Subject: A bench line that runs our ELISA plates by itself

We run ELISA tests for hospitals, and our technicians spend their days carrying microplates from one instrument to the next. We want a line of laboratory benches that holds the instruments and moves the plates between them, so that one person can load it, start it and leave. With our partner laboratories we would take about 20 lines a year.

Eleven instruments stand on it and need 5.5 m side by side. The tallest is 890 mm, the deepest 705 mm and the heaviest 90 kg; allow 120 kg on any metre of worktop. The worktop must match our 900 mm benches. Plates are standard 96-well SBS ware, 127.76 x 85.48 mm and 14.35 mm high, up to 0.3 kg filled. The instruments offer them in open nests up to 450 mm behind the worktop's front edge and 550 mm above it. Three plates must be able to travel at once, and an urgent one must get past one that waits.

The wall is 7.5 m long, the air ducts hang at 2.1 m, and the furniture may stand 1.2 m out from the wall. Everything comes through a 900 mm door and up a lift 2.1 m long. There are 230 V sockets along the wall.

People work beside the line without a fence, so a trapped hand must never bear more than 140 N, the usual limit for robots among people. Any emergency stop must halt all movement, and restarting must take a deliberate act. If the power fails, no plate and no part of the machine may drop. Buffer gets spilled, and we wipe everything with 70% ethanol.

We aim at €400,000 a line without instruments. The builder would be an ordinary special-machine firm: it welds, turns, mills, cuts and folds sheet and paints, and has suppliers for castings, mouldings, extrusions, electronics and motion parts.

---

## Seven benches that fit the door

The instruments need 5.5 m. Six benches at 960 mm pitch give 5.76 m, which leaves about 26 mm between neighbours, too little for hoses and for wiping. Seven give 6.72 m. Each bench is 800 mm deep, enough for the 705 mm instrument, and goes through the 900 mm door end first. The benches are bolted together on site.

## Three arms, and a deck underneath

A single arm on one long rail moves one plate at a time, and its rail doesn't fit the lift in one piece. An overhead gantry has to work above instruments that reach 1,790 mm, with ducts at 2,100 mm; a rigid mast that also reaches down to the worktop has no room to retract. So three arms stand on separate rails in front of the benches. Each rail is 1,844 mm long, just under two bench pitches.

Plates pass from arm to arm on a transport deck. A belt conveyor is cheaper, but its plates queue and cannot overtake. I choose bought planar motor stators, which drive magnetic movers freely over a surface 720 mm deep. Two 155 mm pucks pass each other easily. In front of the instruments, two such lanes would add 310 mm to a depth of 1,070 mm and break the 1.2 m limit. The deck therefore goes under the worktop, at 635 mm.

## An arm that reaches under the worktop

The opening between deck and front beam is 858 - 635 = 223 mm. A six-axis arm needs a brake in every joint that carries weight. In a SCARA arm the joints turn about upright axes, so only the lift works against gravity and one brake is enough.

The links hang one below the other: upper arm 60 mm, forearm 39 mm, gripper 28 mm, with 7 mm between them. A plate in a puck lies 18 mm above the deck, and from its base to the screws on the upper arm's lid is 170 mm. That leaves 35 mm, or 31 mm under the heads of the worktop's screws, enough to lift the plate clear of the nest's 5 mm walls.

The links are 300 and 290 mm between axes, and the plate's centre lies 136 mm beyond the wrist. From a shoulder 150 mm in front of the worktop, a straight arm would reach 576 mm behind its edge; with the elbow kept 40° bent, for the 140 N, it reaches 554 + 136 - 150 = 540 mm. Each joint has a double-row bearing and an 18:40 toothed belt from a flat gearmotor. Slip rings carry power through the hollow hubs, and hardened pins in arc grooves end the swing. In the lift slide the cable bore lies 8 mm from the energy chain's nearest M4 hole; at 4 mm the hole would break 1.5 mm into it, and the screw could chafe the cable.

## One drive, used twice

Rail and lift share one layout: a size 25 ball guide, a 15 mm toothed belt, a 20-tooth pulley, and the same motor mount and tension fork. That means fewer different pieces, which helps the price. Travel is 1,436 mm along the rail and 916 mm up the column.

The pulley's pitch radius is 15.9 mm. The rail's 1.5 N m gives 94 N. The lift's 3 N m gives 188 N, against about 98 N for arm and plate (estimated at 10 kg). Its 5 N m brake holds 314 N. Downward torque is limited to 0.5 N m, so a trapped hand bears 31 + 98 = 129 N; upward it bears 188 - 98 = 90 N. The shoulder motor gives 3 x 40/18 = 6.7 N m, which stays below 140 N at levers longer than 48 mm.

## Fingers that stay shut

One pinion moves two racks in opposite directions and so centres the plate. A spring pushes each rack shut with 16 N; the motor is needed only to open. With friction of 0.4 the pads hold 0.4 x 2 x 16 = 13 N against a 3 N plate. They open 9 mm a side, which leaves 7 mm beside the plate's base.

The fingers are 7075 aluminium. If one tip lands on something, the lift's 130 N bends the 8 x 5 mm bar to about 350 MPa. That would bend 6061 (yield about 276 MPa) for good; 7075 (about 503 MPa) stands it.

## Frame and spills

Slotted 30 x 30 mm profile is stock, needs only sawing, drilling and tapping, and suits the price. With 120 kg on a bench, half on the front beam and all of that at mid-span, the moment is 590 N x 930 mm / 4 = 137 N m and the stress about 50 MPa. All 120 kg on that beam would give 100 MPa, against a yield of at least 170 MPa for 6063-T6. The worktop is 12 mm compact laminate, which stands ethanol.

The deck is 1 mm stainless sheet over the stators, with silicone in the seams. It has lips at the rear, at both ends and in front; with the front left open, an idle puck could be pushed off there. The rail's cover is closed on top, and the carriage enters through side slots, so drips fall outside. If someone leans on the cover above the carriage, it sinks 1 mm and rides on acetal gliders. The power supplies are sealed.

## Power and stopping

Each bench has its own 230 V inlet and 24 V supply. All drive power passes a bought safety relay in each bench. A stop button trips all seven: the drives brake, and the contactors open 0.5 s later. They stay open until the button is released and a reset is pressed. They also feed the coils of two mains contactors in the bench's outlet strip, so the instruments' outlets go dead with them. Each arm has its own stop station on the worktop's edge, and a fourth stands on bench 7.

## Processes for twenty lines

- **Extrusions:** rail bed, cover, carriage, column and slot cover have constant sections, and all but the carriage get their screw ports with the section. Milling them from solid would waste most of the metal.
- **Milled parts:** housings, links, caps and fingers run at 60 to 120 a year. Casting patterns don't pay at that number, so inside corners get cutter radii and bearing seats are bored.
- **Sheet:** panels, trays and lids are laser cut, folded where needed and painted.
- **Bought:** stators, movers, guides, servos, bearings, belts, energy chains, relays and stop stations.

## Order of assembly

The rear frame comes first, then side panels, tray, stator and deck, and last the front frame and worktop. Benches are levelled and coupled, the deck seams sealed and the rail stands bolted on. Rails and columns arrive with their drives fitted. The arm is built from the gripper upwards; each link is screwed to its hub from below, so it comes off without opening the joint. Two dowels carry the arm while its screws are started. Every nest is then taught with the instruments in place.

## Against the brief

The joint guards asked for here are not in the model that follows yet, and they hold up its release.

- **Length, height, depth:** met by the furniture; 6.73 m, 1,835 mm and 1,070 mm. A folded arm carrying a plate swings its elbow, with the guard asked for below, about 0.25 m further into the aisle, to 1.32 m from the wall; may it pass your 1.2 m?
- **Door and lift:** met; 804 mm and 1,844 mm.
- **Worktop height:** met; 900 mm, on levelling feet.
- **Worktop load:** met for strength. The beam alone sags about 2 mm under a spread load, so nests are taught loaded.
- **Nest height:** met; plates reach 626 mm above the worktop.
- **Nest depth:** met over 5.8 m; with the fingers square to the bench and the elbow bent, missed in the last 0.52 m on the left and 0.37 m on the right. No instrument's nest lies there now; may those ends stay without one?
- **Three plates at once, overtaking:** met by three arms, three pucks and a free deck.
- **Plate size:** met; the puck's nest leaves 0.3 mm a side at nominal size and 0.07 mm at the SBS limit of +0.5 mm, so it must not be milled undersize.
- **140 N:** missed close to the joints' axes; met for the rail moving alone, by the sum above. The lift's 129 N rests on the arm's estimated weight, so the built arm must be weighed; with guards and plate it may reach (140 - 31) / 9.81 = 11 kg. Close to a joint's axis, at levers under 48 mm, an arm could press harder; that, axes pressing together, the pucks' push and impact forces are to be tested. Round guards must keep hands out of those 48 mm; on links 104 mm wide that takes a radius of √(48² + 52²) = 71 mm, and the column is 76 mm from the shoulder's axis. How the guards are fastened, turn within the 5 mm left there, pass the instruments and keep arm and plate under 11 kg has to be worked out. A nearly straight arm would push its fingers forward at levers as short, where no guard helps, so a safe limit in the elbow's drive keeps it at least 40° bent. Folded to the pins at 165°, the levers would again be too short, so the same limit ends the fold at 160°. At 40° the elbow stands 101 mm off the line from shoulder to wrist, and at 160° the wrist stands 99 mm off the upper arm's line, so a push of the fingers has a lever of at least 50 mm about one of the three axes, and 6.7 / 0.050 = 134 N is the most it can reach at rated torque. That is only 4% below 140 N, so the torque limit in these drives must be set lower by its own tolerance. Bent by 40° the arm still spans 554 of its 590 mm; a nest 450 mm deep needs 450 + 150 - 136 = 464 mm, and the incubator's, entered from the side, 397 + 150 = 547 mm. Lift and rail together would press √(129² + 94²) = 160 N, so the standstill contacts of the other drives, wired in series, let the lift move only while those axes stand, which costs time.
- **Stop and restart:** met in the circuit for arms, pucks and instruments, to be tested; missed for open fingers, which spring shut when the contactors open. With live outlets the instruments would run on, so the mains contactors cut them, though a stop may then spoil a run; the 24 V supplies are fed ahead of these contactors and stay on, or the relays could not be reset. The fingers' springs press far below 140 N and save the plate in a power cut: may they shut at a stop? With a station for each arm only, the line's right end would be 2.1 m from the nearest button; the one on bench 7 makes that 0.8 m.
- **Power failure:** met for the arms by spring and brake. Grip on wet plates is to be tested, and so is a puck that glides against the front lip. Over an open edge it would fall; the lip is 10 mm high, and plates in pucks lie 18 mm up and pass over it.
- **Spills and ethanol:** to be tested. The safety relays, braking choppers and outlet strips under the deck aren't specified as sealed; they need sealed types or covers. The stop stations on the worktop aren't either; they need sealed types.
- **230 V:** met in voltage. Whether the wall's circuits carry the line's 1.7 kW and the instruments together isn't shown; their rated currents have to be added up.
- **Price:** not costed. Stock profile, shared drives and milling without patterns serve it; the planar stators work against it, so quotes, theirs first, are needed before release.
- **Load, start and leave:** not shown. The model has the data bus, but no data lines to the instruments and no software that schedules arms, pucks and instruments; both have to be worked out and tried on a full run.

Known weak spot:
- A finger that lands with the full 130 N also loads its miniature guide heavily; that needs a test.

design.py (build123d, millimetres) builds the pieces and their assembly, and ends with product, the parts list, where each made piece names the folder of its shop programs. Its other words: bodies: what moves as one, the first standing still; joins: how the copies of a body hold; joints: a tree, each at 0 in the pose drawn; stops: copies that meet at the end of a range; couples: gears, screws, belts and cables; followers: pushed along until they touch; springs: their two ends; cables: drawn only; order: each copy with the way it comes from, and how far; show: about six seconds of the product at work; carries: the load of its use; yearly: how many are made in a year; spec: the ratings, loads, sizes and flows of such a product. Part 1 of 3:

FILE: design.py
"""Modular microplate workcell: seven benches with a transport deck, three SCARA arms on rails, eleven instruments."""
from collections import defaultdict
from math import acos, asin, atan2, cos, degrees, pi, radians, sin, tan

from build123d import *


# Bench: x from its middle, y from its front face, z from the floor
BENCHES, PITCH, DEPTH, HEIGHT = 7, 960, 800, 900
WIDTH = PITCH - 1  # leaves a seam between neighbours
BAR, PLATE, SHEET, FRONT_T, TOP_T, FOOT_H = 30, 6, 1.5, 2, 12, 18
FACE_LEG, WINDOW_R, SILL = 36, 15, (342, 370)
DECK_Z, DECK_T, STATOR = 635, 1, (720, 40)  # stator depth and height
TRAY_Z, TRAY_FRONT, TRAY_BACK, TRAY_Y = 78, 241, 345, (2, 755)
LEG_X, LEG_Y = (PITCH - BAR) / 2, PLATE + BAR / 2
FRAME_TOP = HEIGHT - TOP_T
BEAM_Z, LEG_TOP, SPAN = FRAME_TOP - BAR / 2, FRAME_TOP - BAR, DEPTH - 2 * (PLATE + BAR)
SIDE_Z = (TRAY_Z + BAR / 2, DECK_Z - DECK_T - STATOR[1] - BAR / 2)
BEARER_X, TOP_SCREW_X, SIDE_SCREW_Y, STATOR_SCREW_Y = (-430, 0, 430), 240, 320, 280
STAND_BOLT_Z, COUPLING_Z, PANEL_SCREW_Z, GROMMET_AT, GROMMET_HOLE = 245, 300, (385, 620), (150, 480), 22.3
DOCK_AT, DOCK_T = (290, 60), 3
SUPPLY, SUPPLY_AT, SUPPLY_PITCH, EARTH_AT, OUTLETS_Z, OUTLETS_PITCH = (262, 125, 44), (-200, 560), (246, 100), (220, 660), 125, 330
SUPPLY_FLANGE, RELAY, RELAY_AT, CHOPPER, CHOPPER_AT = 4, (135, 100, 90), (70, 560), (94, 42, 35), (260, 560)
STATOR_Z, DECK_LIP, FOOT_D, FOOT_RING = SIDE_Z[1] + BAR / 2, 12, 20, 36

# One stop station for each robot and one for the line's right end, at the worktop's front edge: bench and x on it
STATIONS, STATION, STATION_Y, STOP_Y, RESET_Y, STOP_STROKE, RESET_STROKE = {2: -451, 3: 174, 5: 311, 7: -311}, (56, 72, 30), 40, 14, -21, 5, 2
# Its latch: two sprung bolts stand in notches of the mushroom's stem; z from the station's top
MUSHROOM, STEM, STATION_PLAY, STOP_TWIST, STEM_LUG = (40, 12), (11.8, 10), 0.2, 35, (3, 8, 2)
LATCH_BOLT, LATCH_Z, LATCH_TIP, REST_NOTCH, LOCK_NOTCH, NOTCH_SHOULDER = (9, 6, 5.5), -8, 0.7, 3, 0.8, 0.5
STOP_SPRING, STOP_SPRING_L = (5, 0.5), 13.5  # one under the stem, one behind each bolt
LATCH_X = STEM[0] / 2 - REST_NOTCH

# Rail stand, rail and carriage
STAND_H, STAND_D, STAND_APRON, STAND_REAR_Y, FACE_SCREW_Z = 280, 270, 43, -33, (60, 230)
RAIL_Y, RAIL_L, RAIL_W, RAIL_H, CAP_T, RAIL_SLOT = -150, 1844, 200, 96, 28, (59, 72)
RAIL_START, BED_L = 4, RAIL_L - 2 * CAP_T
BED_WALL, SEAT_T, GUIDE_Z, BED_BOLT_Y, PORT_Y, PORT_Z, BUSH_D = 5, 8, 21, 84, 66, (12, 87), 8
COVER_FLOOR, COVER_WALL, GLIDER, GLIDER_PITCH = 78, 3, (12, 8), 200
TRAIL_D, ARM_CABLE_D, CLIP_BAND, CARRIAGE_CLIP = 13, 5, 2, (45, 7)  # cable clips
CARRIAGE_L, CARRIAGE_W, CARRIAGE_WALL, CARRIAGE_Z, FOOT_T = 226, 228, 12, (-8, 37), 12

# Belt axis, alike in rail and column: u along it, v across, w above the guide's seat
GUIDE_U, RAIL_GUIDE, LIFT_GUIDE, GUIDE_PITCH = 40, 1640, 1020, 120
BLOCK_L, BLOCK_H, BLOCK_HOLES, BLOCK_GAP = 84, 40, 35, 100
BUFFER, BUFFER_W, OVERRUN, END_STOP, END_STOP_PITCH = (15, 20), 30.5, 10, (20, 40, 38), 24  # a block stays on its guide while the buffer gives
BELT_V, BELT_W, BELT_T, PULLEY_D, AXLE_W, LEAD = 52, 15, 1.65, 30.7, 23, 100  # 20 teeth at 5 mm
IDLER_U, FORK, FORK_WEB, MOTOR_GAP, MOTOR_V, MOTOR_HOLES, MOUNT, MOUNT_PITCH = 48, (50, 30, 38), 12, 73, 32, 31, (64, 10, 44), 52
MOTOR_L = {"Rail": 90, "Lift": 98}
JACK_W, JACK_L = 33.5, 20  # a set screw pushes the fork against its tension screw and locks it
CHAIN, CHAIN_WALL, CHAIN_R, CHAIN_TAB, CHAIN_HOLES = (26, 15), (3, 2), 38, (33, 3), (-25, -11)  # energy chain and its end brackets
CHAIN_L, TROUGH, TROUGH_SCREW_U = {"Rail": 860, "Lift": 600}, ((-40, 800), (-26, 18), 14), (20, 760)

# Column: x toward the arm
COLUMN_W, COLUMN_D, COLUMN_BULGE, COLUMN_H, COLUMN_CAP, COLUMN_X = 116, 164, 8, 1435, 10, -13
WINDOW_X, WINDOW_W, WINDOW_Z, WINDOW_CORNER, PANEL_Y, PANEL_T, SPACER, PANEL_LUG = 5, 60, (15, 128), 4, -84, 2, 6, (9, 8)
STRIP_W, SLIDE_WALL, BOARD, BOARD_Z = 46, 10, (58, 92, 1.6), sum(WINDOW_Z) / 2
FOOT_Z = STAND_H + GUIDE_Z + BLOCK_H + CARRIAGE_Z[1]
COLUMN_TOP = FOOT_Z + FOOT_T + COLUMN_H
SLIDE_GAP, STAND_OFF = 1.5, 3
SEAT_X, SLIDE_Y = SEAT_T - COLUMN_W / 2, STRIP_W / 2 + SLIDE_GAP + SLIDE_WALL / 2
SLIDE_H = COLUMN_W / 2 + STAND_OFF - SEAT_X - BLOCK_H

# Arm
SHOULDER_X, UPPER_L, FORE_L, LINK_R, LID_T = 134, 300, 290, 52, 3
HOUSING_H, UPPER_H, FORE_H, GRIPPER_H, HUB_GAP = 67, 60, 39, 28, 7
HOUSING_L, SLIDE_L = SHOULDER_X - COLUMN_W / 2 - STAND_OFF, HOUSING_H + LID_T
SWING = {"shoulder": 93, "elbow": 165, "wrist": 160}
# Its joints
LINK_WALL, LINK_FLOOR, LEDGE, BOSS_H, PRESS = 6, 4, 3, 16, 0.03
BEARING, HUB_FLANGE, HUB_COLLAR, HUB_BORE, HUB_CIRCLE, HUB_GRIP, WHEEL_CIRCLE = (30, 47, 13), (64, 6), 35, 13, 50, 10.5, 22
RETAINER, RETAINER_CIRCLE, SLIP_RING, KEY_WAY, DOWEL, DOWEL_SEAT = (43, 68, 2), 57, (12.5, 24), 9.5, (5, 16), 10
PIN, STOP_R, STOP_SEAT, STOP_GROOVE, STOP_ANGLE = (8, 28), 40, 16, (8.5, 5.5), {"shoulder": 180, "elbow": 180, "wrist": 45}
WHEEL_D, WHEEL_TEETH, WHEEL_Z, WHEEL_RECESS, WHEEL_DISH, PINION_D = 62.5, 40, (21, 30), 3, (34, 4.5), 27.5
SHORT_CENTRES, LONG_CENTRES, POST_Y, HIGH_POST, LOW_POST, CLIP_POST = 49.4, 126.3, 27, 32, 16.5, (45, 29.5)
JOINT_MOTOR, WRIST_MOTOR = ((-16, 34), (-21, 21), (0, 27)), ((-54, 16), (-21, 21), (-12, 3))

# Gripper
GRIP_X, GRIP_FRONT, GRIP_W, GRIP_TAIL, GEAR_X, JAW = 136, 68, 132, 32, 46, (-3, 9)
MODULE, TEETH, BACKLASH, RACK, RACK_Y, RACK_PLAY, LUG_Y = 0.8, 18, 0.06, (10, 8), (-26, 30), 0.2, (9, 25)
SPRING, SPRING_L, GEAR_BORE, GEAR_Z, WIRE_WAY = (7.5, 0.9), 32, 5, (0.5, 8), 20
FINGER, FINGER_DROP, PAD, PAD_SQUEEZE, COVER_T, GRIP_MOTOR = (8, 5), 4, (30, 3, 3), 0.2, 2, (32, 16.5)
JAW_GUIDE, JAW_BLOCK, JAW_BLOCK_Y, JAW_HOLES, JAW_GUIDE_SCREW_Y = (9, 130, 6.5), (20, 29, 10), 40.5, (15, 10), (-60, -20, 20, 60)  # size 9 miniature guide
LUG_H = COVER_T + JAW_BLOCK[2]
GEAR_R = MODULE * TEETH / 2
RACK_X = GEAR_R - MODULE + RACK[0] / 2

# SBS plate, and the puck with its SBS nest
WARE, WARE_BODY, NEST, LEAD_IN, NEST_RELIEF, FINGER_WAY = (127.76, 85.48, 14.35), (124, 82), (86.2, 128.4, 5), 1.5, 8, 60
MOVER, MOVER_HOLES, PUCK_R, PUCK_FLOOR = (115, 155, 12), (60, 100), 12, 6
GRIP_Z = 3  # the pads' lower edge over the plate's base: above its flange, below the skirt of an SBS lid
FINGER_Y = WARE_BODY[1] / 2 + PAD[1] - PAD_SQUEEZE

# Each robot as it stands: column x, top of the shoulder, angles of shoulder, elbow and wrist
ROBOTS = [(-2388, 1346, 67, 44, 69), (-782, 1326, -69, 155, 4), (1265, 1284, -34, 145, -21)]
PUCKS = [(-2415, 200), (-795, 370), (1294, 540)]

X, Y, Z = Vector(1, 0, 0), Vector(0, 1, 0), Vector(0, 0, 1)
UPRIGHT, CUT, SIDES = (Align.CENTER, Align.CENTER, Align.MIN), Mode.SUBTRACT, (-1, 1)
COARSE = {3: 0.5, 4: 0.7, 5: 0.8, 6: 1, 8: 1.25}
CORE, CLEAR = {3: 2.5, 4: 3.3, 5: 4.2, 6: 5, 8: 6.8}, {3: 3.4, 4: 4.5, 5: 5.5, 6: 6.6}


# ---------------------------------------------------------------- features

def about(size, middle=0):
    return middle - size / 2, middle + size / 2


def block(x, y, z, r=0, mode=Mode.ADD):
    """A box between the limits x, y and z; r rounds its upright edges."""
    with BuildSketch(Plane.XY.offset(z[0])) as plan:
        with Locations((sum(x) / 2, sum(y) / 2)):
            RectangleRounded(x[1] - x[0], y[1] - y[0], r) if r else Rectangle(x[1] - x[0], y[1] - y[0])
    extrude(plan.sketch, z[1] - z[0], mode=mode)


def boss(d, length, at=(0, 0, 0), along=Z, mode=Mode.ADD):
    with Locations(Plane(at, z_dir=along)):
        Cylinder(d / 2, length, align=UPRIGHT, mode=mode)


def patch(u, v, r=0, mode=Mode.ADD):
    """A rectangle between the limits u and v, in a sketch."""
    with Locations((sum(u) / 2, sum(v) / 2)):
        RectangleRounded(u[1] - u[0], v[1] - v[0], r, mode=mode) if r else Rectangle(u[1] - u[0], v[1] - v[0], mode=mode)


def prism(plane, corners, length, mode=Mode.ADD):
    with BuildSketch(plane) as section:
        Polygon(*corners, align=None)
    extrude(section.sketch, length, dir=plane.z_dir, mode=mode)


def fold(plane, middle_line, t, width, r=None):
    """Sheet bent along its middle line, to an inside radius of one thickness unless r is given."""
    with BuildSketch(plane) as section:
        with BuildLine():
            FilletPolyline(*middle_line, radius=(r or t) + t / 2)
        trace(line_width=t)
    extrude(section.sketch, width / 2, dir=plane.z_dir, both=True)


def holes(places, along, d, depth, **kind):
    return [dict(at=tuple(at), along=tuple(along), d=d, depth=depth, **kind) for at in places]


def passing(places, along, m, depth, **kind):
    return holes(places, along, CLEAR[m], depth + 3, **kind)


def sunk(places, along, m, depth):
    return passing(places, along, m, depth, countersink=round(2.24 * m, 2))


def tapped(places, along, m, length):
    return holes(places, along, CORE[m], length + 3 * COARSE[m] + 0.3 * CORE[m], tap=m, tap_depth=length)


def drill(table):
    """Cuts a table of holes; depth reaches to the drill's point, threads are plain."""
    tools = []
    for h in table:
        r = h.get("ream", h["d"]) / 2
        wall = [(r, h["depth"] - 0.6 * r), (0, h["depth"])]
        if "tap" in h:
            mouth = [(h["tap"] / 2, 0), (h["tap"] / 2, h["tap_depth"]), (r, h["tap_depth"])]
        elif "countersink" in h:
            mouth = [(h["countersink"] / 2, 0), (r, h["countersink"] / 2 - r)]
        elif "counterbore" in h:
            mouth = [(h["counterbore"][0] / 2, 0), (h["counterbore"][0] / 2, h["counterbore"][1]), (r, h["counterbore"][1])]
        else:
            mouth = [(r, 0)]
        half = Face(Wire.make_polygon([(a, 0, b) for a, b in [(0, 0), *mouth, *wall]]))
        tools.append(Solid.revolve(half, 360, Axis.Z).moved(Location(Plane(h["at"], z_dir=h["along"]))))
    add(tools, mode=CUT)


def square(a, b, x=0, y=0):
    return [(x + i * a / 2, y + j * b / 2) for i in SIDES for j in SIDES]


def bolt_circle(d, z):
    return [(x, y, z) for x, y in square(d / 2 ** 0.5, d / 2 ** 0.5)]


def clip_reach(d):
    """From a cable clip's screw to the middle of its cable."""
    return d / 2 + 7


# ---------------------------------------------------------------- bench and stand

def bar(plane, length, table):
    """Slotted profile 30 x 30, slot 6, with a core for M6."""
    with BuildPart() as part:
        with BuildSketch(plane):
            RectangleRounded(BAR, BAR, 2)
            Circle(CORE[6] / 2, mode=CUT)
            slot = [(0, 3.1), (-2.5, 3.1), (-2.5, 8.5), (-4.5, 8.5), (-8, 5)]
            with PolarLocations(BAR / 2, 4):
                Polygon(*slot, *[(a, -b) for a, b in reversed(slot)], align=None, mode=CUT)
        extrude(amount=length)
        drill(table)
    return part.part


FOOT_THREAD = tapped([(0, 0, FOOT_H)], Z, 8, 36)
LEG_HOLES = (FOOT_THREAD + tapped([(0, 0, LEG_TOP)], -Z, 6, 22) + tapped([(0, -BAR / 2, STAND_BOLT_Z)], Y, 6, BAR)
             + passing([(0, -BAR / 2, z) for z in SIDE_Z], Y, 6, BAR) + passing([(-BAR / 2, 0, COUPLING_Z)], X, 6, BAR))
STAND_LEG_HOLES = (FOOT_THREAD + tapped([(0, 0, STAND_H - PLATE)], -Z, 6, 22)
                   + tapped([(0, -BAR / 2, z) for z in FACE_SCREW_Z], Y, 6, BAR))
BEAM_LEG_HOLES = passing([(s * LEG_X, 0, BAR / 2) for s in SIDES], -Z, 6, BAR, counterbore=(11, 9))
BEAM_TOP_HOLES = passing([(s * TOP_SCREW_X, 0, -BAR / 2) for s in SIDES], Z, 5, BAR)
BEAM_HOLES = BEAM_LEG_HOLES + BEAM_TOP_HOLES + passing([(x, -BAR / 2, 0) for x in BEARER_X], Y, 6, BAR)
BEARER_HOLES = [h for s in SIDES for h in tapped([(0, s * SPAN / 2, 0)], -s * Y, 6, 24)]
STATOR_HOLES = passing([(0, s * STATOR_SCREW_Y, -BAR / 2) for s in SIDES], Z, 6, BAR)
SIDE_RAIL_HOLES = BEARER_HOLES + STATOR_HOLES + tapped([(-BAR / 2, s * SIDE_SCREW_Y, 0) for s in SIDES], X, 5, BAR)


def make_leg():
    return bar(Plane.XY.offset(FOOT_H), LEG_TOP - FOOT_H, LEG_HOLES)


def make_stand_leg():
    return bar(Plane.XY.offset(FOOT_H), STAND_H - PLATE - FOOT_H, STAND_LEG_HOLES)


def make_beam():
    return bar(Plane.YZ.offset(-WIDTH / 2), WIDTH, BEAM_HOLES)


def make_bearer():
    return bar(Plane.ZX.offset(-SPAN / 2), SPAN, BEARER_HOLES)


def make_side_rail():
    return bar(Plane.ZX.offset(-SPAN / 2), SPAN, SIDE_RAIL_HOLES)


def face_plate(top, windows, table):
    with BuildPart() as part:
        with BuildSketch(Plane.XZ):
            patch(about(WIDTH), (FOOT_H, top), 2)
            for z in windows:
                patch(about(PITCH - 2 * FACE_LEG), z, WINDOW_R, CUT)
        extrude(amount=-PLATE)
        drill(table)
    return part.part


FRAME_SCREWS = sunk([(s * LEG_X, 0, z) for s in SIDES for z in SIDE_Z] + [(x, 0, BEAM_Z) for x in BEARER_X], Y, 6, PLATE)
PANEL_HOLES = passing([(s * LEG_X, -FRONT_T, z) for s in SIDES for z in PANEL_SCREW_Z], Y, 4, FRONT_T)
FRAME_HOLES = (FRAME_SCREWS + passing([(s * LEG_X, 0, STAND_BOLT_Z) for s in SIDES], Y, 6, PLATE)
               + tapped([(s * LEG_X, 0, z) for s in SIDES for z in PANEL_SCREW_Z], Y, 4, PLATE + 2))
STAND_FACE_HOLES = sunk([(s * LEG_X, 0, z) for s in SIDES for z in FACE_SCREW_Z], Y, 6, PLATE)


def make_face_frame():
    return face_plate(FRAME_TOP, [(-WINDOW_R, SILL[0]), (SILL[1], LEG_TOP)], FRAME_HOLES)


def make_stand_face():
    return face_plate(STAND_H, [(-WINDOW_R, STAND_H - STAND_APRON)], STAND_FACE_HOLES)


STAND_LEGS = [(s * LEG_X, y) for s in SIDES for y in (LEG_Y - STAND_D, STAND_REAR_Y)]
STAND_TOP_SCREWS = sunk([(x, y, STAND_H) for x, y in STAND_LEGS], -Z, 6, PLATE)
STAND_BOLTS = passing([(s * BAR / 2, -PLATE, STAND_BOLT_Z) for s in SIDES], Y, 6, PLATE)
# The rail's chain lies behind it in a trough, and begins at mid-travel on the second of its two stands
CHAIN_U = {"Rail": GUIDE_U + (RAIL_GUIDE + CARRIAGE_L) / 2 + 3, "Lift": GUIDE_U + (LIFT_GUIDE + SLIDE_L) / 2 + 3}
CHAIN_V = {"Rail": (CARRIAGE_W + CHAIN[0]) / 2, "Lift": -SLIDE_Y - (SLIDE_WALL + CHAIN[0]) / 2}
CHAIN_W = {"Rail": SHEET - GUIDE_Z, "Lift": 0}
CHAIN_SCREWS = passing([(u, 0, CHAIN_TAB[1]) for u in CHAIN_HOLES], -Z, 4, CHAIN_TAB[1])
TROUGH_AT = Vector(RAIL_START + CAP_T + CHAIN_U["Rail"] - 1.5 * PITCH, RAIL_Y + CHAIN_V["Rail"], STAND_H)
TROUGH_SCREWS = passing([(u, TROUGH[1][0] + 7, SHEET) for u in TROUGH_SCREW_U], -Z, 4, SHEET)
TROUGH_THREADS = tapped([TROUGH_AT + h["at"][:2] for h in TROUGH_SCREWS + CHAIN_SCREWS], -Z, 4, PLATE + 2)
STAND_TOP_HOLES = (STAND_TOP_SCREWS + STAND_BOLTS + TROUGH_THREADS
                   + tapped([(x, y, STAND_H) for x, y in square(PITCH / 2, 2 * BED_BOLT_Y, y=RAIL_Y)], -Z, 6, PLATE + 2))


def make_stand_top():
    z = STAND_H - PLATE / 2
    with BuildPart() as part:
        fold(Plane.YZ, [(PLATE - STAND_D, z), (-PLATE / 2, z), (-PLATE / 2, STAND_BOLT_Z - 20)], PLATE, WIDTH, 1.5 * PLATE)
        drill(STAND_TOP_HOLES)
    return part.part


def make_chain_trough():
    u, (v0, v1), wall = TROUGH
    with BuildPart() as part:
        fold(Plane.YZ.offset(sum(u) / 2), [(v0, SHEET / 2), (v1, SHEET / 2), (v1, wall)], SHEET, u[1] - u[0])
        drill(TROUGH_SCREWS + CHAIN_SCREWS)
    return part.part


WORKTOP_HOLES = holes([(x, y, 0) for x, y in square(2 * TOP_SCREW_X, DEPTH - 2 * LEG_Y, y=DEPTH / 2)], Z, 3.8, 10)
STATION_SCREWS = passing([(x, RESET_Y, STATION[2]) for x in about(30)], -Z, 5, STATION[2])


def station_holes(x):
    """In the worktop: pilots for a stop station's screws, and the way for its cable."""
    return (holes([(x + h["at"][0], STATION_Y + RESET_Y, TOP_T) for h in STATION_SCREWS], -Z, 3.8, 10)
            + holes([(x, STATION_Y + STOP_Y, TOP_T)], -Z, BUSH_D, TOP_T + 4))


def make_worktop(station=None):
    with BuildPart() as part:
        block(about(WIDTH), (0, DEPTH), (0, TOP_T), 3)
        drill(WORKTOP_HOLES + (station_holes(station) if station else []))
    return part.part


def make_front_panel():
    with BuildPart() as part:
        with BuildSketch(Plane.XZ):
            patch(about(WIDTH - 1), (SILL[1], DECK_Z), 2)
        extrude(amount=FRONT_T)
        drill(PANEL_HOLES)
    return part.part


def make_deck():
    z, edge = DECK_Z - DECK_T / 2, DEPTH - PLATE - 1
    with BuildPart() as part:
        fold(Plane.YZ, [(1, z + 10.5), (1, z), (edge, z), (edge, z + 10)], DECK_T, PITCH - 2 * FACE_LEG - 2)  # lips in front and at the rear
        block(about(WIDTH), about(SPAN - 2, DEPTH / 2), about(DECK_T, z))
    return part.part


LIP_SCREWS = passing([(WIDTH / 2 + FRONT_T, y, STATOR[1] - 12) for y in (-240, 0, 240)], -X, 4, FRONT_T)


def make_deck_lip():  # keeps the pucks on at the line's ends
    with BuildPart() as part:
        with BuildSketch(Plane.YZ.offset(WIDTH / 2)):
            patch(about(STATOR[0]), (5, DECK_Z - STATOR_Z + DECK_LIP), 2)
        extrude(amount=FRONT_T)
        drill(LIP_SCREWS)
    return part.part


def make_deck_seal():  # struck flush in the seam between two decks
    with BuildPart() as part:
        block(about(PITCH - WIDTH), about(SPAN - 2, DEPTH / 2), (DECK_Z - 4, DECK_Z))
    return part.part


def make_dock_corner():
    with BuildPart() as part:
        with BuildSketch():
            patch((0, 105), (0, 8))
            patch((0, 8), (0, 45))
            fillet(vertices(), 2)
        extrude(amount=DOCK_T / 2, both=True)
    return part.part


SIDE_X = LEG_X - BAR / 2 - SHEET  # inner face of a side panel
SIDE_HOLES = [(DEPTH / 2 + s * SIDE_SCREW_Y, z) for z in SIDE_Z for s in SIDES]
STUDS = square(*SUPPLY_PITCH, *SUPPLY_AT) + [EARTH_AT]
OUTLET_HOLES = passing([(x, TRAY_Y[1], OUTLETS_Z) for x in about(OUTLETS_PITCH)], -Y, 4, SHEET)


def module_screws(size, at=(0, 0)):
    return passing([(x, at[1], -SHEET) for x in about(size[0] - 20, at[0])], Z, 4, SHEET)


def make_tray():
    floor, front, back, side = TRAY_Z + SHEET / 2, TRAY_Y[0] + SHEET / 2, TRAY_Y[1] - SHEET / 2, SIDE_X - SHEET / 2
    with BuildPart() as part:
        fold(Plane.YZ, [(front, TRAY_FRONT), (front, floor), (back, floor), (back, TRAY_BACK)], SHEET, 2 * SIDE_X - 13)
        fold(Plane.XZ.offset(-DEPTH / 2), [(-side, floor + BAR), (-side, floor), (side, floor), (side, floor + BAR)], SHEET, SPAN - 50)
        with BuildSketch(Plane.XZ.offset(-TRAY_Y[1])):
            patch(about(774), about(8, 263), 3)  # cable slot
            patch(about(300), about(40, OUTLETS_Z), 2)
        extrude(amount=SHEET, mode=CUT)
        drill(holes([(x, y, TRAY_Z) for x, y in STUDS], Z, 4, SHEET + 3) + OUTLET_HOLES)
        drill(passing([Vector(h["at"]) + (TRAY_Z + SHEET) * Z for h in module_screws(RELAY, RELAY_AT) + module_screws(CHOPPER, CHOPPER_AT)], Z, 4, SHEET))
        drill([h for s in SIDES for h in passing([(s * SIDE_X, y, z) for y, z in SIDE_HOLES[:2]], -s * X, 5, SHEET)])
    return part.part


def make_side_panel():
    with BuildPart() as part:
        with BuildSketch(Plane.YZ):
            patch(about(SPAN - 8, DEPTH / 2), (TRAY_Z, SIDE_Z[1] + 10), 2)
            with Locations((DEPTH / 2, 260)), GridLocations(345, 20, 2, 9):
                SlotOverall(335, 6, mode=CUT)
            with Locations(*SIDE_HOLES):
                Circle(CLEAR[5] / 2, mode=CUT)
            with Locations(GROMMET_AT):  # bus and stop line pass from bench to bench
                Circle(GROMMET_HOLE / 2, mode=CUT)
        extrude(amount=SHEET / 2, both=True)
    return part.part


def make_grommet():
    with BuildPart() as part:
        Cylinder(GROMMET_HOLE / 2, SHEET)
        for s in SIDES:
            boss(GROMMET_HOLE + 3, 2, (0, 0, s * SHEET / 2), s * Z)
        Cylinder(8, SHEET + 4, mode=CUT)
    return part.part


def make_cable_bush(length):
    with BuildPart() as part:
        boss(BUSH_D + 2, 1.5)
        boss(BUSH_D + 0.4, length, along=-Z)
        Cylinder(3.1, 2 * length, mode=CUT)
    return part.part


def make_cable_clip(d):
    with BuildPart() as part:
        with BuildSketch(Plane.YZ):
            patch((-5, clip_reach(d)), (0, CLIP_BAND))
            with Locations((clip_reach(d), d / 2 + CLIP_BAND)):
                Circle(d / 2 + CLIP_BAND)
                Circle(d / 2, mode=CUT)
        extrude(amount=6, both=True)
        boss(CLEAR[4], CLIP_BAND, mode=CUT)
    return part.part


def make_levelling_foot():
    with BuildPart() as part:
        Cone(14, 11, 6, align=UPRIGHT)
        boss(8, FOOT_H + 25)
        with BuildSketch(Plane.XY.offset(FOOT_H)):
            RegularPolygon(6.5, 6, major_radius=False)
        extrude(amount=-6.8)
    return part.part


STATOR_THREADS = (tapped([(x, y, 0) for x, y in square(2 * LEG_X, 2 * STATOR_SCREW_Y)], Z, 6, 14)
                  + [h for s in SIDES for h in tapped([(s * WIDTH / 2, *lip["at"][1:]) for lip in LIP_SCREWS], -s * X, 4, 9)])
OUTLET_THREADS = tapped([(x, 0, 0) for x in about(OUTLETS_PITCH)], -Y, 4, 9)


def make_stator():
    with BuildPart() as part:
        block(about(WIDTH), about(STATOR[0]), (0, STATOR[1]))
        with GridLocations(PITCH / 4, STATOR[0] / 3, 4, 3):
            Box(170, 200, STATOR[1] - 12, align=UPRIGHT, mode=CUT)
        drill(STATOR_THREADS)
    return part.part


def make_supply():
    with BuildPart() as part:
        block(about(SUPPLY[0]), about(SUPPLY[1]), (0, SUPPLY_FLANGE), 2)
        block(about(SUPPLY[0] - 32), about(SUPPLY[1]), (0, SUPPLY[2]), 2)
        drill(passing([(x, y, 0) for x, y in square(*SUPPLY_PITCH)], Z, 4, SUPPLY_FLANGE))
    return part.part


def module_threads(size):
    return tapped([(h["at"][0], 0, 0) for h in module_screws(size)], Z, 4, 9)


def make_module(size):  # safety relay or braking chopper
    with BuildPart() as part:
        block(about(size[0]), about(size[1]), (0, size[2]), 2)
        drill(module_threads(size))
    return part.part


def make_earth_lug():
    with BuildPart() as part:
        boss(8, 1)
        block((-16, 0), about(4), (0, 1))
        block((-16, -7), about(4), (0, 4))
        boss(4.3, 1, mode=CUT)
    return part.part


def make_outlet_strip():  # a cord from the wall plugs into its inlet
    with BuildPart() as part:
        block(about(360), (-50, 0), about(50))
        for i in range(-2, 4):  # inlet, isolator and four outlets
            block(about(32, 48 * i - 24), (-16, 0), about(24), mode=CUT)
        drill(OUTLET_THREADS)
    return part.part


def make_stop_switch():
    top, lug_top = STATION[2], STATION[2] - STEM[1] + STEM_LUG[2]
    flanks = [[Vector(k * STEM_LUG[0] / 2, y).rotate(Axis.Z, angle) for y in (0, STEM_LUG[1] + 2)] for k, angle in zip(SIDES, (0, -STOP_TWIST))]
    with BuildPart() as part:
        block(about(STATION[0]), about(STATION[1]), (0, top), 5)
        for y in STOP_Y, RESET_Y:
            boss(STEM[0] + STATION_PLAY, 16, (0, y, top), -Z, CUT)
        boss(STOP_SPRING[0] + 0.5, STEM[1] + STOP_SPRING_L, (0, STOP_Y, top), -Z, CUT)
        block(about(2 * (LATCH_X + LATCH_BOLT[0] + STOP_SPRING_L)), about(LATCH_BOLT[1] + STATION_PLAY, STOP_Y),
              about(LATCH_BOLT[2] + STATION_PLAY, top + LATCH_Z + LATCH_BOLT[2] / 2), mode=CUT)
        # The pocket for the stem's lug: its roof keeps the mushroom in, its flanks end the twist
        prism(Plane((0, STOP_Y, lug_top)), flanks[1] + flanks[0][::-1], -STEM_LUG[2] - STOP_STROKE - STATION_PLAY, CUT)
        drill(STATION_SCREWS)
    return part.part


def make_button(d, height, stroke):
    with BuildPart() as part:
        boss(d, height, (0, 0, stroke))
        fillet(edges().sort_by(Axis.Z)[-1], height / 2)
        boss(STEM[0], stroke + STEM[1], (0, 0, -STEM[1]))
    return part.part


def make_stop_button():  # a notch has a steep shoulder below, a flat floor and a ramp of 45 degrees above
    r = STEM[0] / 2
    with BuildPart() as part:
        add(make_button(*MUSHROOM, STOP_STROKE))
        block(about(STEM_LUG[0]), (0, STEM_LUG[1]), (-STEM[1], STEM_LUG[2] - STEM[1]))
        with BuildSketch(Plane.XZ):
            for z, depth in (LATCH_Z, REST_NOTCH), (LATCH_Z + STOP_STROKE, LOCK_NOTCH):
                Polygon((r - depth, z - STATION_PLAY), (r, z - STATION_PLAY - NOTCH_SHOULDER), (r, z + LATCH_TIP + depth), (r - depth, z + LATCH_TIP), align=None)
            mirror(about=Plane.YZ)
        extrude(amount=r, both=True, mode=CUT)
    return part.part


def make_latch_bolt():
    length, width, height = LATCH_BOLT
    with BuildPart() as part:
        prism(Plane.XZ.offset(-width / 2), [(0, 0), (length, 0), (length, height), (height - LATCH_TIP, height), (0, LATCH_TIP)], width)
    return part.part


# ---------------------------------------------------------------- belt axis

def end_stops(guide):
    """Where the two end stops stand, each facing the slider."""
    return [Pos(GUIDE_U + guide / 2, 0) * Rot(0, 0, angle) * Pos(OVERRUN - BUFFER[1] - guide / 2, 0) for angle in (0, 180)]


END_STOP_THREADS = tapped([(-END_STOP[0] / 2, v, 0) for v in about(END_STOP_PITCH)], Z, 6, 14)
END_STOP_HOLES = END_STOP_THREADS + tapped([(0, 0, BUFFER_W)], -X, 6, SEAT_T + 2)


def axis_holes(guide):
    """Where guide, motor mount and end stops are screwed on: (u, v)."""
    count = guide // GUIDE_PITCH + 1
    screws = [(GUIDE_U + guide / 2 + (i - (count - 1) / 2) * GUIDE_PITCH, 0) for i in range(count)]
    mount = [(u, MOTOR_V + MOUNT[1] / 2) for u in about(MOUNT_PITCH, GUIDE_U + guide + MOTOR_GAP)]
    return screws, mount, [tuple((end * Pos(h["at"])).position)[:2] for end in end_stops(guide) for h in END_STOP_THREADS]


def seat_holes(guide, frame):
    screws, mount, ends = ([(frame * Pos(u, v, -SEAT_T)).position for u, v in row] for row in axis_holes(guide))
    up = frame.z_axis.direction
    return sunk(screws + ends, up, 6, SEAT_T) + sunk(mount, up, 5, SEAT_T)


def guide_threads(length):
    return tapped([(u, v, 0) for u, v in axis_holes(length)[0]], Z, 6, 12)


BLOCK_THREADS = tapped([(u, v, BLOCK_H) for u, v in square(BLOCK_HOLES, BLOCK_HOLES)], -Z, 6, 8)
MOTOR_THREADS = tapped([(x, y, 0) for x, y in square(MOTOR_HOLES, MOTOR_HOLES)], -Z, 3, 8)


def make_guide(length):
    with BuildPart() as part:
        block((GUIDE_U, GUIDE_U + length), about(23), (0, 22))
        drill(guide_threads(length))
    return part.part


def make_guide_block():
    with BuildPart() as part:
        block(about(BLOCK_L), about(48), (5.5, BLOCK_H))
        block(about(BLOCK_L), about(23.1), (0, 22.05), mode=CUT)
        drill(BLOCK_THREADS)
    return part.part


def make_end_stop():
    with BuildPart() as part:
        block((-END_STOP[0], 0), about(END_STOP[1]), (0, END_STOP[2]))
        drill(END_STOP_HOLES)
    return part.part


def make_studded(d, length):
    """A buffer or a glider on its M6 stud."""
    with BuildPart() as part:
        boss(d, length)
        boss(6, SEAT_T, along=-Z)
    return part.part


def chain_end_screws(kind):
    """Through the moving end's bracket into the slider's side."""
    side = Y if CHAIN_V[kind] < 0 else -Y
    return passing([Vector(u, 0, CHAIN[1] / 2 + 2 * CHAIN_R) + side * (CHAIN[0] / 2 - CHAIN_TAB[1]) for u in CHAIN_HOLES], side, 4, CHAIN_TAB[1])


def chain_end_threads(kind, guide, wall):
    table, end = chain_end_screws(kind), Vector(CHAIN_U[kind] - GUIDE_U - guide / 2, CHAIN_V[kind], CHAIN_W[kind] - BLOCK_H)
    side = Vector(table[0]["along"])
    return tapped([end + h["at"] + side * CHAIN_TAB[1] for h in table], side, 4, wall + 2)


def chain_link(z):
    with BuildSketch(Plane.YZ) as section:
        patch(about(CHAIN[0]), (z, z + CHAIN[1]))
        patch(about(CHAIN[0] - 2 * CHAIN_WALL[0]), (z + CHAIN_WALL[1], z + CHAIN[1] - CHAIN_WALL[1]), mode=CUT)
    extrude(section.sketch, 10)


def make_chain():
    with BuildPart() as part:
        chain_link(0)
        block((-CHAIN_TAB[0], 0), about(CHAIN[0]), (0, CHAIN_TAB[1]))
        drill(CHAIN_SCREWS)
    return part.part


def make_chain_end(kind):
    table = chain_end_screws(kind)
    with BuildPart() as part:
        chain_link(2 * CHAIN_R)
        block((-CHAIN_TAB[0], 0), about(CHAIN_TAB[1], table[0]["along"][1] * (CHAIN[0] - CHAIN_TAB[1]) / 2), about(CHAIN[1], table[0]["at"][2]))
        drill(table)
    return part.part


MOUNT_SCREWS = sunk([(x, y, MOUNT[1]) for x, y in square(MOTOR_HOLES, MOTOR_HOLES)], -Z, 3, MOUNT[1])
MOUNT_EDGE_HOLES = tapped([(x, AXLE_W, MOUNT[1] / 2) for x in about(MOUNT_PITCH)], -Y, 5, 14)
MOUNT_CABLE_W = 29  # the rail motor's lead passes here, held clear of the pulley
MOUNT_CABLE = holes([(MOUNT_PITCH / 2, AXLE_W - MOUNT_CABLE_W, MOUNT[1])], -Z, BUSH_D, MOUNT[1] + 3)


def make_motor_mount():
    with BuildPart() as part:
        block(about(MOUNT[0]), (AXLE_W - MOUNT[2], AXLE_W), (0, MOUNT[1]), 2)
        boss(22.3, MOUNT[1], mode=CUT)
        drill(MOUNT_SCREWS + MOUNT_CABLE + MOUNT_EDGE_HOLES)
    return part.part


def make_axis_motor(length):
    with BuildPart() as part:
        block(about(42), about(42), (-length, 0), 4)
        boss(22, 2)
        boss(8.05, 12, (0, 0, -10), mode=CUT)
        drill(MOTOR_THREADS)
    return part.part


SHAFT_FLAT, SET_SCREW = 0.5, (4, 6)


def d_shaft(d, z, mode=Mode.ADD):
    """A motor shaft with its flat, or the bore for it."""
    with BuildSketch(Plane.XY.offset(z[0])) as section:
        Circle(d / 2)
        patch((d / 2 - SHAFT_FLAT, d), about(d), mode=CUT)
    extrude(section.sketch, z[1] - z[0], mode=mode)


def make_shaft(d, z):
    with BuildPart() as part:
        d_shaft(d, z)
    return part.part


def pulley_thread(d, bore):
    return holes([(d / 2, 0, 0)], -X, CORE[4], d / 2, tap=4, tap_depth=(d - bore) / 2 + SHAFT_FLAT)


def make_pulley(d, width, bore):
    """Flanged timing pulley, plain over its teeth."""
    with BuildPart() as part:
        Cylinder(d / 2, width + 0.4)
        for s in SIDES:
            boss(d + 4, 0.8, (0, 0, s * (width / 2 + 0.2)), s * Z)
        d_shaft(bore + 0.02, about(width + 2), CUT)
        drill(pulley_thread(d, bore))
    return part.part


def make_idler():
    with BuildPart() as part:
        Cylinder(PULLEY_D / 2, BELT_W + 2.4)
        Cylinder(4.025, BELT_W + 2.4, mode=CUT)
    return part.part


def make_belt(d1, d2, centres, width, t):
    """Closed timing belt, plain over its teeth, round wheels at x = 0 and x = centres."""
    lean = asin((d1 - d2) / 2 / centres)
    with BuildPart() as part:
        for grow, mode in ((t, Mode.ADD), (0, CUT)):
            ends = [(0, d1 / 2 + grow, -1), (centres, d2 / 2 + grow, 1)]
            with BuildSketch():
                with BuildLine():
                    a, b = (ThreePointArc((x + r * sin(lean), r * cos(lean)), (x + s * r, 0), (x + r * sin(lean), -r * cos(lean))) for x, r, s in ends)
                    Line(a @ 0, b @ 0)
                    Line(a @ 1, b @ 1)
                make_face()
            extrude(amount=width / 2, both=True, mode=mode)
    return part.part


CLAMP_AT = [(0, BELT_V + s * 12.5) for s in SIDES]
CLAMP_THREADS = tapped([(u, v, 0) for u, v in CLAMP_AT], -Z, 4, 8)


def make_belt_clamp():
    with BuildPart() as part:
        block(about(40), about(34, BELT_V), (-8, 0))
        block(about(40), about(BELT_W + 0.4, BELT_V), (-BELT_T, 0), mode=CUT)
        drill(CLAMP_THREADS)
    return part.part


FORK_BACK = 12 - FORK[0]
PIN_LOCK = Vector(FORK_BACK + FORK[0], FORK[1] / 2 - 3, AXLE_W)  # a set screw holds the idler's pin, which slides out for a belt change
FORK_HOLES = (holes([(0, -FORK[1] / 2, AXLE_W)], Y, 7.8, FORK[1] + 5, ream=PIN[0] + 0.03) + tapped([(FORK_BACK, 0, AXLE_W)], X, 6, FORK_WEB + 2)
              + holes([PIN_LOCK], -X, CORE[3], PIN_LOCK.X, tap=3, tap_depth=PIN_LOCK.X - 2))


def make_fork():
    with BuildPart() as part:
        block((FORK_BACK, FORK_BACK + FORK[0]), about(FORK[1]), (0, FORK[2]), 1)
        block((FORK_BACK + FORK_WEB, FORK[0]), about(BELT_W + 3), (0, FORK[2]), 5.5, CUT)
        drill(FORK_HOLES)
    return part.part


# ---------------------------------------------------------------- rail

BED_BOLTS = passing([(PITCH * (i + 0.5) / 2 - RAIL_START - CAP_T, s * BED_BOLT_Y, BED_WALL) for i in range(4) for s in SIDES], -Z, 6, BED_WALL)
BED_PORTS, COVER_PORTS = ([h for x, way in ((0, X), (BED_L, -X)) for h in tapped([(x, s * PORT_Y, z) for s in SIDES], way, 6, 20)] for z in PORT_Z)
BED_CABLE = (CHAIN_U["Rail"] - 110, RAIL_W / 2, 14)
BED_HOLES = BED_BOLTS + BED_PORTS + seat_holes(RAIL_GUIDE, Pos(0, 0, GUIDE_Z)) + holes([BED_CABLE], -Y, BUSH_D, BED_WALL + 4)


def make_rail_bed():
    with BuildPart() as part:
        with BuildSketch(Plane.YZ):
            patch(about(RAIL_W), (0, RAIL_SLOT[0]), 1)
            patch(about(RAIL_W - 2 * BED_WALL), (BED_WALL, RAIL_H), 2, CUT)
            patch(about(2 * PORT_Y + 12), (0, GUIDE_Z), 1)
            patch(about(2 * PORT_Y - 12), (-5, GUIDE_Z - SEAT_T), 2, CUT)
            with Locations([(s * PORT_Y, PORT_Z[0]) for s in SIDES]):
                Circle(CORE[6] / 2, mode=CUT)
        extrude(amount=BED_L)
        drill(BED_HOLES)
    return part.part


def make_rail_cover():
    with BuildPart() as part:
        with BuildSketch(Plane.YZ):
            patch(about(RAIL_W), (0, RAIL_H), 4)
            patch(about(RAIL_W - 8), (0, RAIL_H - COVER_WALL), 2, CUT)
            patch(about(RAIL_W), (0, RAIL_SLOT[1]), mode=CUT)
            patch(about(2 * PORT_Y + 12), (COVER_FLOOR, RAIL_H - 1), 2)  # a box beam; leant on, it rides on the carriage's gliders
            for s in SIDES:
                patch(sorted((s * COVER_WALL / 2, s * (PORT_Y - 6))), (COVER_FLOOR + COVER_WALL, RAIL_H - COVER_WALL), 2, CUT)
                with Locations((s * PORT_Y, PORT_Z[1])):
                    Circle(CORE[6] / 2, mode=CUT)
        extrude(amount=BED_L)
        drill(COVER_PORTS)
    return part.part


CAP_SCREWS = passing([(-CAP_T, s * PORT_Y, z) for s in SIDES for z in PORT_Z], X, 6, CAP_T, counterbore=(11, 7))
CAP_TENSION = passing([(-CAP_T, BELT_V, GUIDE_Z + AXLE_W)], X, 6, CAP_T, counterbore=(11, 7))
CAP_KEY_WAY, CAP_JACK = passing([(-CAP_T, BELT_V, GUIDE_Z + JACK_W)], X, 4, 15), tapped([(0, BELT_V, GUIDE_Z + JACK_W)], -X, 4, 13)


def make_rail_cap():
    with BuildPart() as part:
        block((-CAP_T, 0), about(RAIL_W), (0, RAIL_H))
        fillet(edges().filter_by(Axis.X).group_by(Axis.Z)[-1], 4)
        drill(CAP_SCREWS + CAP_TENSION + CAP_KEY_WAY + CAP_JACK)
    return part.part


def slider_holes(blocks):
    """The screws into guide blocks and belt clamp, from the top of a plate that lies on the blocks."""
    return (passing([(u, v, SEAT_T) for b in blocks for u, v in square(BLOCK_HOLES, BLOCK_HOLES, b)], -Z, 6, SEAT_T),
            passing([(u, v, SEAT_T) for u, v in CLAMP_AT], -Z, 4, SEAT_T))


FOOT_BOLTS = square(CARRIAGE_L - 66, CARRIAGE_W - CARRIAGE_WALL)
CARRIAGE_CLIP_HOLE = tapped([(CARRIAGE_CLIP[0], CARRIAGE_W / 2, CARRIAGE_CLIP[1])], -Y, 4, CARRIAGE_WALL + 2)
GLIDER_THREADS = tapped([(x, y, SEAT_T) for x, y in square(GLIDER_PITCH, 2 * PORT_Y)], -Z, 6, SEAT_T + 2)
CARRIAGE_HOLES = (sum(slider_holes(about(BLOCK_GAP)), CARRIAGE_CLIP_HOLE) + GLIDER_THREADS + chain_end_threads("Rail", RAIL_GUIDE, CARRIAGE_WALL)
                  + tapped([(x, y, CARRIAGE_Z[1]) for x, y in FOOT_BOLTS], -Z, 5, 16))


def make_carriage():
    with BuildPart() as part:
        with BuildSketch(Plane.YZ.offset(-CARRIAGE_L / 2)):
            patch(about(CARRIAGE_W), (0, SEAT_T))
            for s in SIDES:
                patch(about(CARRIAGE_WALL, s * (CARRIAGE_W - CARRIAGE_WALL) / 2), CARRIAGE_Z, 1)
        extrude(amount=CARRIAGE_L)
        drill(CARRIAGE_HOLES)
    return part.part


# ---------------------------------------------------------------- column, z from its lower end

LIFT_FRAME = Location(Plane((SEAT_X, 0, COLUMN_H), x_dir=-Z, z_dir=X))
COLUMN_PORTS, STRIP_PORT = square(COLUMN_W - 13, COLUMN_D - 13), (COLUMN_W / 2 - 7, 0)
STRIP_GAP = 0.5  # the slot cover hangs from the cap and stands on a pin, so that it tilts out without lifting the column
PANEL_FRAME = Location(Plane((WINDOW_X, PANEL_Y, BOARD_Z), x_dir=X, z_dir=-Y))
PANEL_SCREWS = passing([(u, v, 0) for u, v in square(WINDOW_W - PANEL_LUG[0] - 1, WINDOW_Z[1] - WINDOW_Z[0] - PANEL_LUG[0] - 1)], -Z, 3, PANEL_T)


def port_threads(ports, ends=((0, Z), (COLUMN_H, -Z))):
    return [h for z, way in ends for h in tapped([(x, y, z) for x, y in ports], way, 6, 28)]


def window_opening():
    """The window less a lug in each corner; panel and board come out through it."""
    with BuildSketch() as opening:
        patch(about(WINDOW_W - 2 * PANEL_LUG[0], WINDOW_X), WINDOW_Z, WINDOW_CORNER)
        patch(about(WINDOW_W, WINDOW_X), (WINDOW_Z[0] + PANEL_LUG[0], WINDOW_Z[1] - PANEL_LUG[0]), WINDOW_CORNER)
    return opening.sketch


def bulged(width, depth, bulge, lip=0):
    """An outline whose front and back are bowed between flat lips."""
    with BuildSketch() as outline:
        Rectangle(width, depth)
        for s in SIDES:
            with BuildLine():
                bow = ThreePointArc((lip - width / 2, s * depth / 2), (0, s * (depth / 2 + bulge)), (width / 2 - lip, s * depth / 2))
                Line(bow @ 0, bow @ 1)
            make_face()
    return outline.sketch


COLUMN_HOLES = (port_threads(COLUMN_PORTS) + seat_holes(LIFT_GUIDE, LIFT_FRAME)
                + tapped([(-COLUMN_W / 2, CHAIN_V["Lift"], COLUMN_H - CHAIN_U["Lift"] - u) for u in CHAIN_HOLES], X, 4, SEAT_T + 2)
                + tapped([(PANEL_FRAME * Pos(h["at"])).position + PANEL_T * Y for h in PANEL_SCREWS], Y, 3, PANEL_LUG[1] + 1))
STRIP_HOLES = port_threads([STRIP_PORT], [(COLUMN_H, -Z)]) + holes([(*STRIP_PORT, STRIP_GAP)], Z, DOWEL[0] + 0.2, 10)


def make_column():
    with BuildPart() as part:
        with BuildSketch():
            add(bulged(COLUMN_W, COLUMN_D, COLUMN_BULGE, 6))
            add(bulged(COLUMN_W - 26, COLUMN_D - 4, COLUMN_BULGE - 2), mode=CUT)
            patch((SEAT_X, COLUMN_W / 2 - 4), about(COLUMN_D - 26), mode=CUT)
            for s in SIDES:  # ribs, from which the window's lugs are cut
                patch(about(PANEL_LUG[0] + 4, WINDOW_X + s * (WINDOW_W - PANEL_LUG[0] + 2) / 2), (PANEL_Y - 1.5, PANEL_Y + PANEL_T + PANEL_LUG[1]), 1)
            patch((0, COLUMN_W), about(2 * (SLIDE_Y + SLIDE_GAP) + SLIDE_WALL), mode=CUT)
            with Locations(COLUMN_PORTS):
                Circle(CORE[6] / 2, mode=CUT)
        extrude(amount=COLUMN_H)
        with BuildSketch(Plane.XZ.offset(-PANEL_Y - PANEL_T)):
            patch(about(WINDOW_W, WINDOW_X), WINDOW_Z, WINDOW_CORNER)
        extrude(amount=20, mode=CUT)
        extrude(Plane.XZ.offset(COLUMN_D / 2 - 10) * window_opening(), 20, dir=-Y, mode=CUT)
        drill(COLUMN_HOLES)
    return part.part


def make_slot_cover():
    with BuildPart() as part:
        with BuildSketch(Plane.XY.offset(STRIP_GAP)):
            patch((COLUMN_W / 2 - 3, COLUMN_W / 2), about(STRIP_W), 0.5)
            with Locations(STRIP_PORT):
                Circle(6)
                Circle(CORE[6] / 2, mode=CUT)
        extrude(amount=COLUMN_H - STRIP_GAP)
        drill(STRIP_HOLES)
    return part.part


TOP_SCREWS = sunk([(x, y, COLUMN_CAP) for x, y in COLUMN_PORTS + [STRIP_PORT]], -Z, 6, COLUMN_CAP)
TOP_TENSION = sunk([(SEAT_X + AXLE_W, BELT_V, COLUMN_CAP)], -Z, 6, COLUMN_CAP)
TOP_JACK = tapped([(SEAT_X + JACK_W, BELT_V, COLUMN_CAP)], -Z, 4, COLUMN_CAP + 2)


def make_column_cap():
    with BuildPart() as part:
        extrude(bulged(COLUMN_W + 2, COLUMN_D + 2, COLUMN_BULGE, 7), COLUMN_CAP, dir=Z)
        drill(TOP_SCREWS + TOP_TENSION + TOP_JACK)
    return part.part


FOOT_SCREWS = sunk([(x, y, -FOOT_T) for x, y in COLUMN_PORTS], Z, 6, FOOT_T)
FOOT_CLAMPS = passing([(x - COLUMN_X, y, 0) for x, y in FOOT_BOLTS], -Z, 5, FOOT_T)

FOOT_PIN = holes([(*STRIP_PORT, 0)], -Z, DOWEL[0] - 0.2, FOOT_T + 4, ream=DOWEL[0] - PRESS)
CABLE_WAY = (28, 7)


def make_column_foot():
    with BuildPart() as part:
        block(about(CARRIAGE_L, -COLUMN_X), about(CARRIAGE_W), (-FOOT_T, 0), 3)
        block(about(CABLE_WAY[0], -COLUMN_X), about(CARRIAGE_W), (-CABLE_WAY[1], 0), mode=CUT)
        drill(FOOT_SCREWS + FOOT_CLAMPS + FOOT_PIN)
    return part.part


BOARD_HOLES = [(-6, -41), (-24, 3), (24, 3), (-10, 41), (24, 41)]
# Brake release, service socket, pendant, bus in and out, service supply: x, z from the board's middle, width, height
PORTS = {"SW1": (-21, 38, 9, 14), "J1": (-20.5, -24, 13.5, 33), "J2": (-13, 5, 9, 17), "J3": (0.5, -12, 16, 17), "J4": (19, -12, 16, 17), "J5": (14, -33, 24, 14)}
SOCKETS = {"J6": (13, 39), "J7": (13, 11), "J8": (-10.25, 18), "J9": (-12, 28)}  # power out and in, signals in and out, on the board's back


def make_connector_panel():
    with BuildPart() as part:
        with BuildSketch():
            RectangleRounded(WINDOW_W - 0.6, WINDOW_Z[1] - WINDOW_Z[0] - 0.6, WINDOW_CORNER)
            for u, v, w, h in PORTS.values():
                patch(about(w, u), about(h, v), 0.8, CUT)
            with Locations(BOARD_HOLES):
                Circle(2.1, mode=CUT)
        extrude(amount=-PANEL_T)
        drill(PANEL_SCREWS)
    return part.part


def make_interface_board():
    with BuildPart() as part:
        block(about(BOARD[0]), about(BOARD[1]), (0, BOARD[2]))
        with Locations(BOARD_HOLES, [(PORTS["J1"][0], y) for y in about(25, PORTS["J1"][1])]):
            Hole(1.6)
    return part.part


HOUSING_BOLTS, CABLE_AT = [(s * SLIDE_Y, z) for s in SIDES for z in (44, 60)], (-SLIDE_Y, 30)  # the cable passes clear of the chain's screws
SLIDE_THREADS = tapped([(SLIDE_L / 2 - z, y, SLIDE_H) for y, z in HOUSING_BOLTS], -Z, 5, 13)
SLIDE_CABLE = holes([(SLIDE_L / 2 - CABLE_AT[1], CABLE_AT[0], SLIDE_H)], -Z, 7, SLIDE_H + 3)
HOUSING_PINS = [(s * SLIDE_Y, 10) for s in SIDES]  # they level the arm, and bear it while its screws are started
SLIDE_PINS = holes([(SLIDE_L / 2 - z, y, SLIDE_H) for y, z in HOUSING_PINS], -Z, DOWEL[0] - 0.2, DOWEL_SEAT + 3, ream=DOWEL[0] - PRESS)
SLIDE_CHAIN_HOLES = chain_end_threads("Lift", LIFT_GUIDE, SLIDE_WALL)


def make_lift_slide():
    with BuildPart() as part:
        block(about(SLIDE_L), (-SLIDE_Y - SLIDE_WALL / 2, BELT_V + 17), (0, SEAT_T))
        for s in SIDES:
            block(about(SLIDE_L), about(SLIDE_WALL, s * SLIDE_Y), (0, SLIDE_H))
        drill(sum(slider_holes([0]), SLIDE_THREADS + SLIDE_CABLE + SLIDE_PINS + SLIDE_CHAIN_HOLES))
    return part.part


# ---------------------------------------------------------------- arm: x along a link, z from its underside

def link_outline(back, front):
    """Round at the front joint, and at the back one too unless it is the shoulder housing."""
    with BuildSketch() as outline:
        with Locations((front, 0)):
            Circle(LINK_R)
        patch((back, front), about(2 * LINK_R))
        if back == 0:
            Circle(LINK_R)
    return outline.sketch


def stop_place(joint):
    return STOP_R * cos(radians(STOP_ANGLE[joint])), STOP_R * sin(radians(STOP_ANGLE[joint]))


def stop_seat(joint, z):
    return holes([(*stop_place(joint), z)], -Z, 7.8, STOP_SEAT + 3, ream=PIN[0] - PRESS)


def hub_screws(height):
    """A link or the gripper is screwed to its hub from below, and comes off without opening the joint."""
    return passing(bolt_circle(HUB_CIRCLE, 0), Z, 5, height, counterbore=(KEY_WAY, height - HUB_GRIP))


def lid_screws(back, front):
    y = LINK_R - LINK_WALL / 2
    return [(back + 40, -y), (back + 40, y), (front + y, 0)] if back else square(front - 80, 2 * y, front / 2)
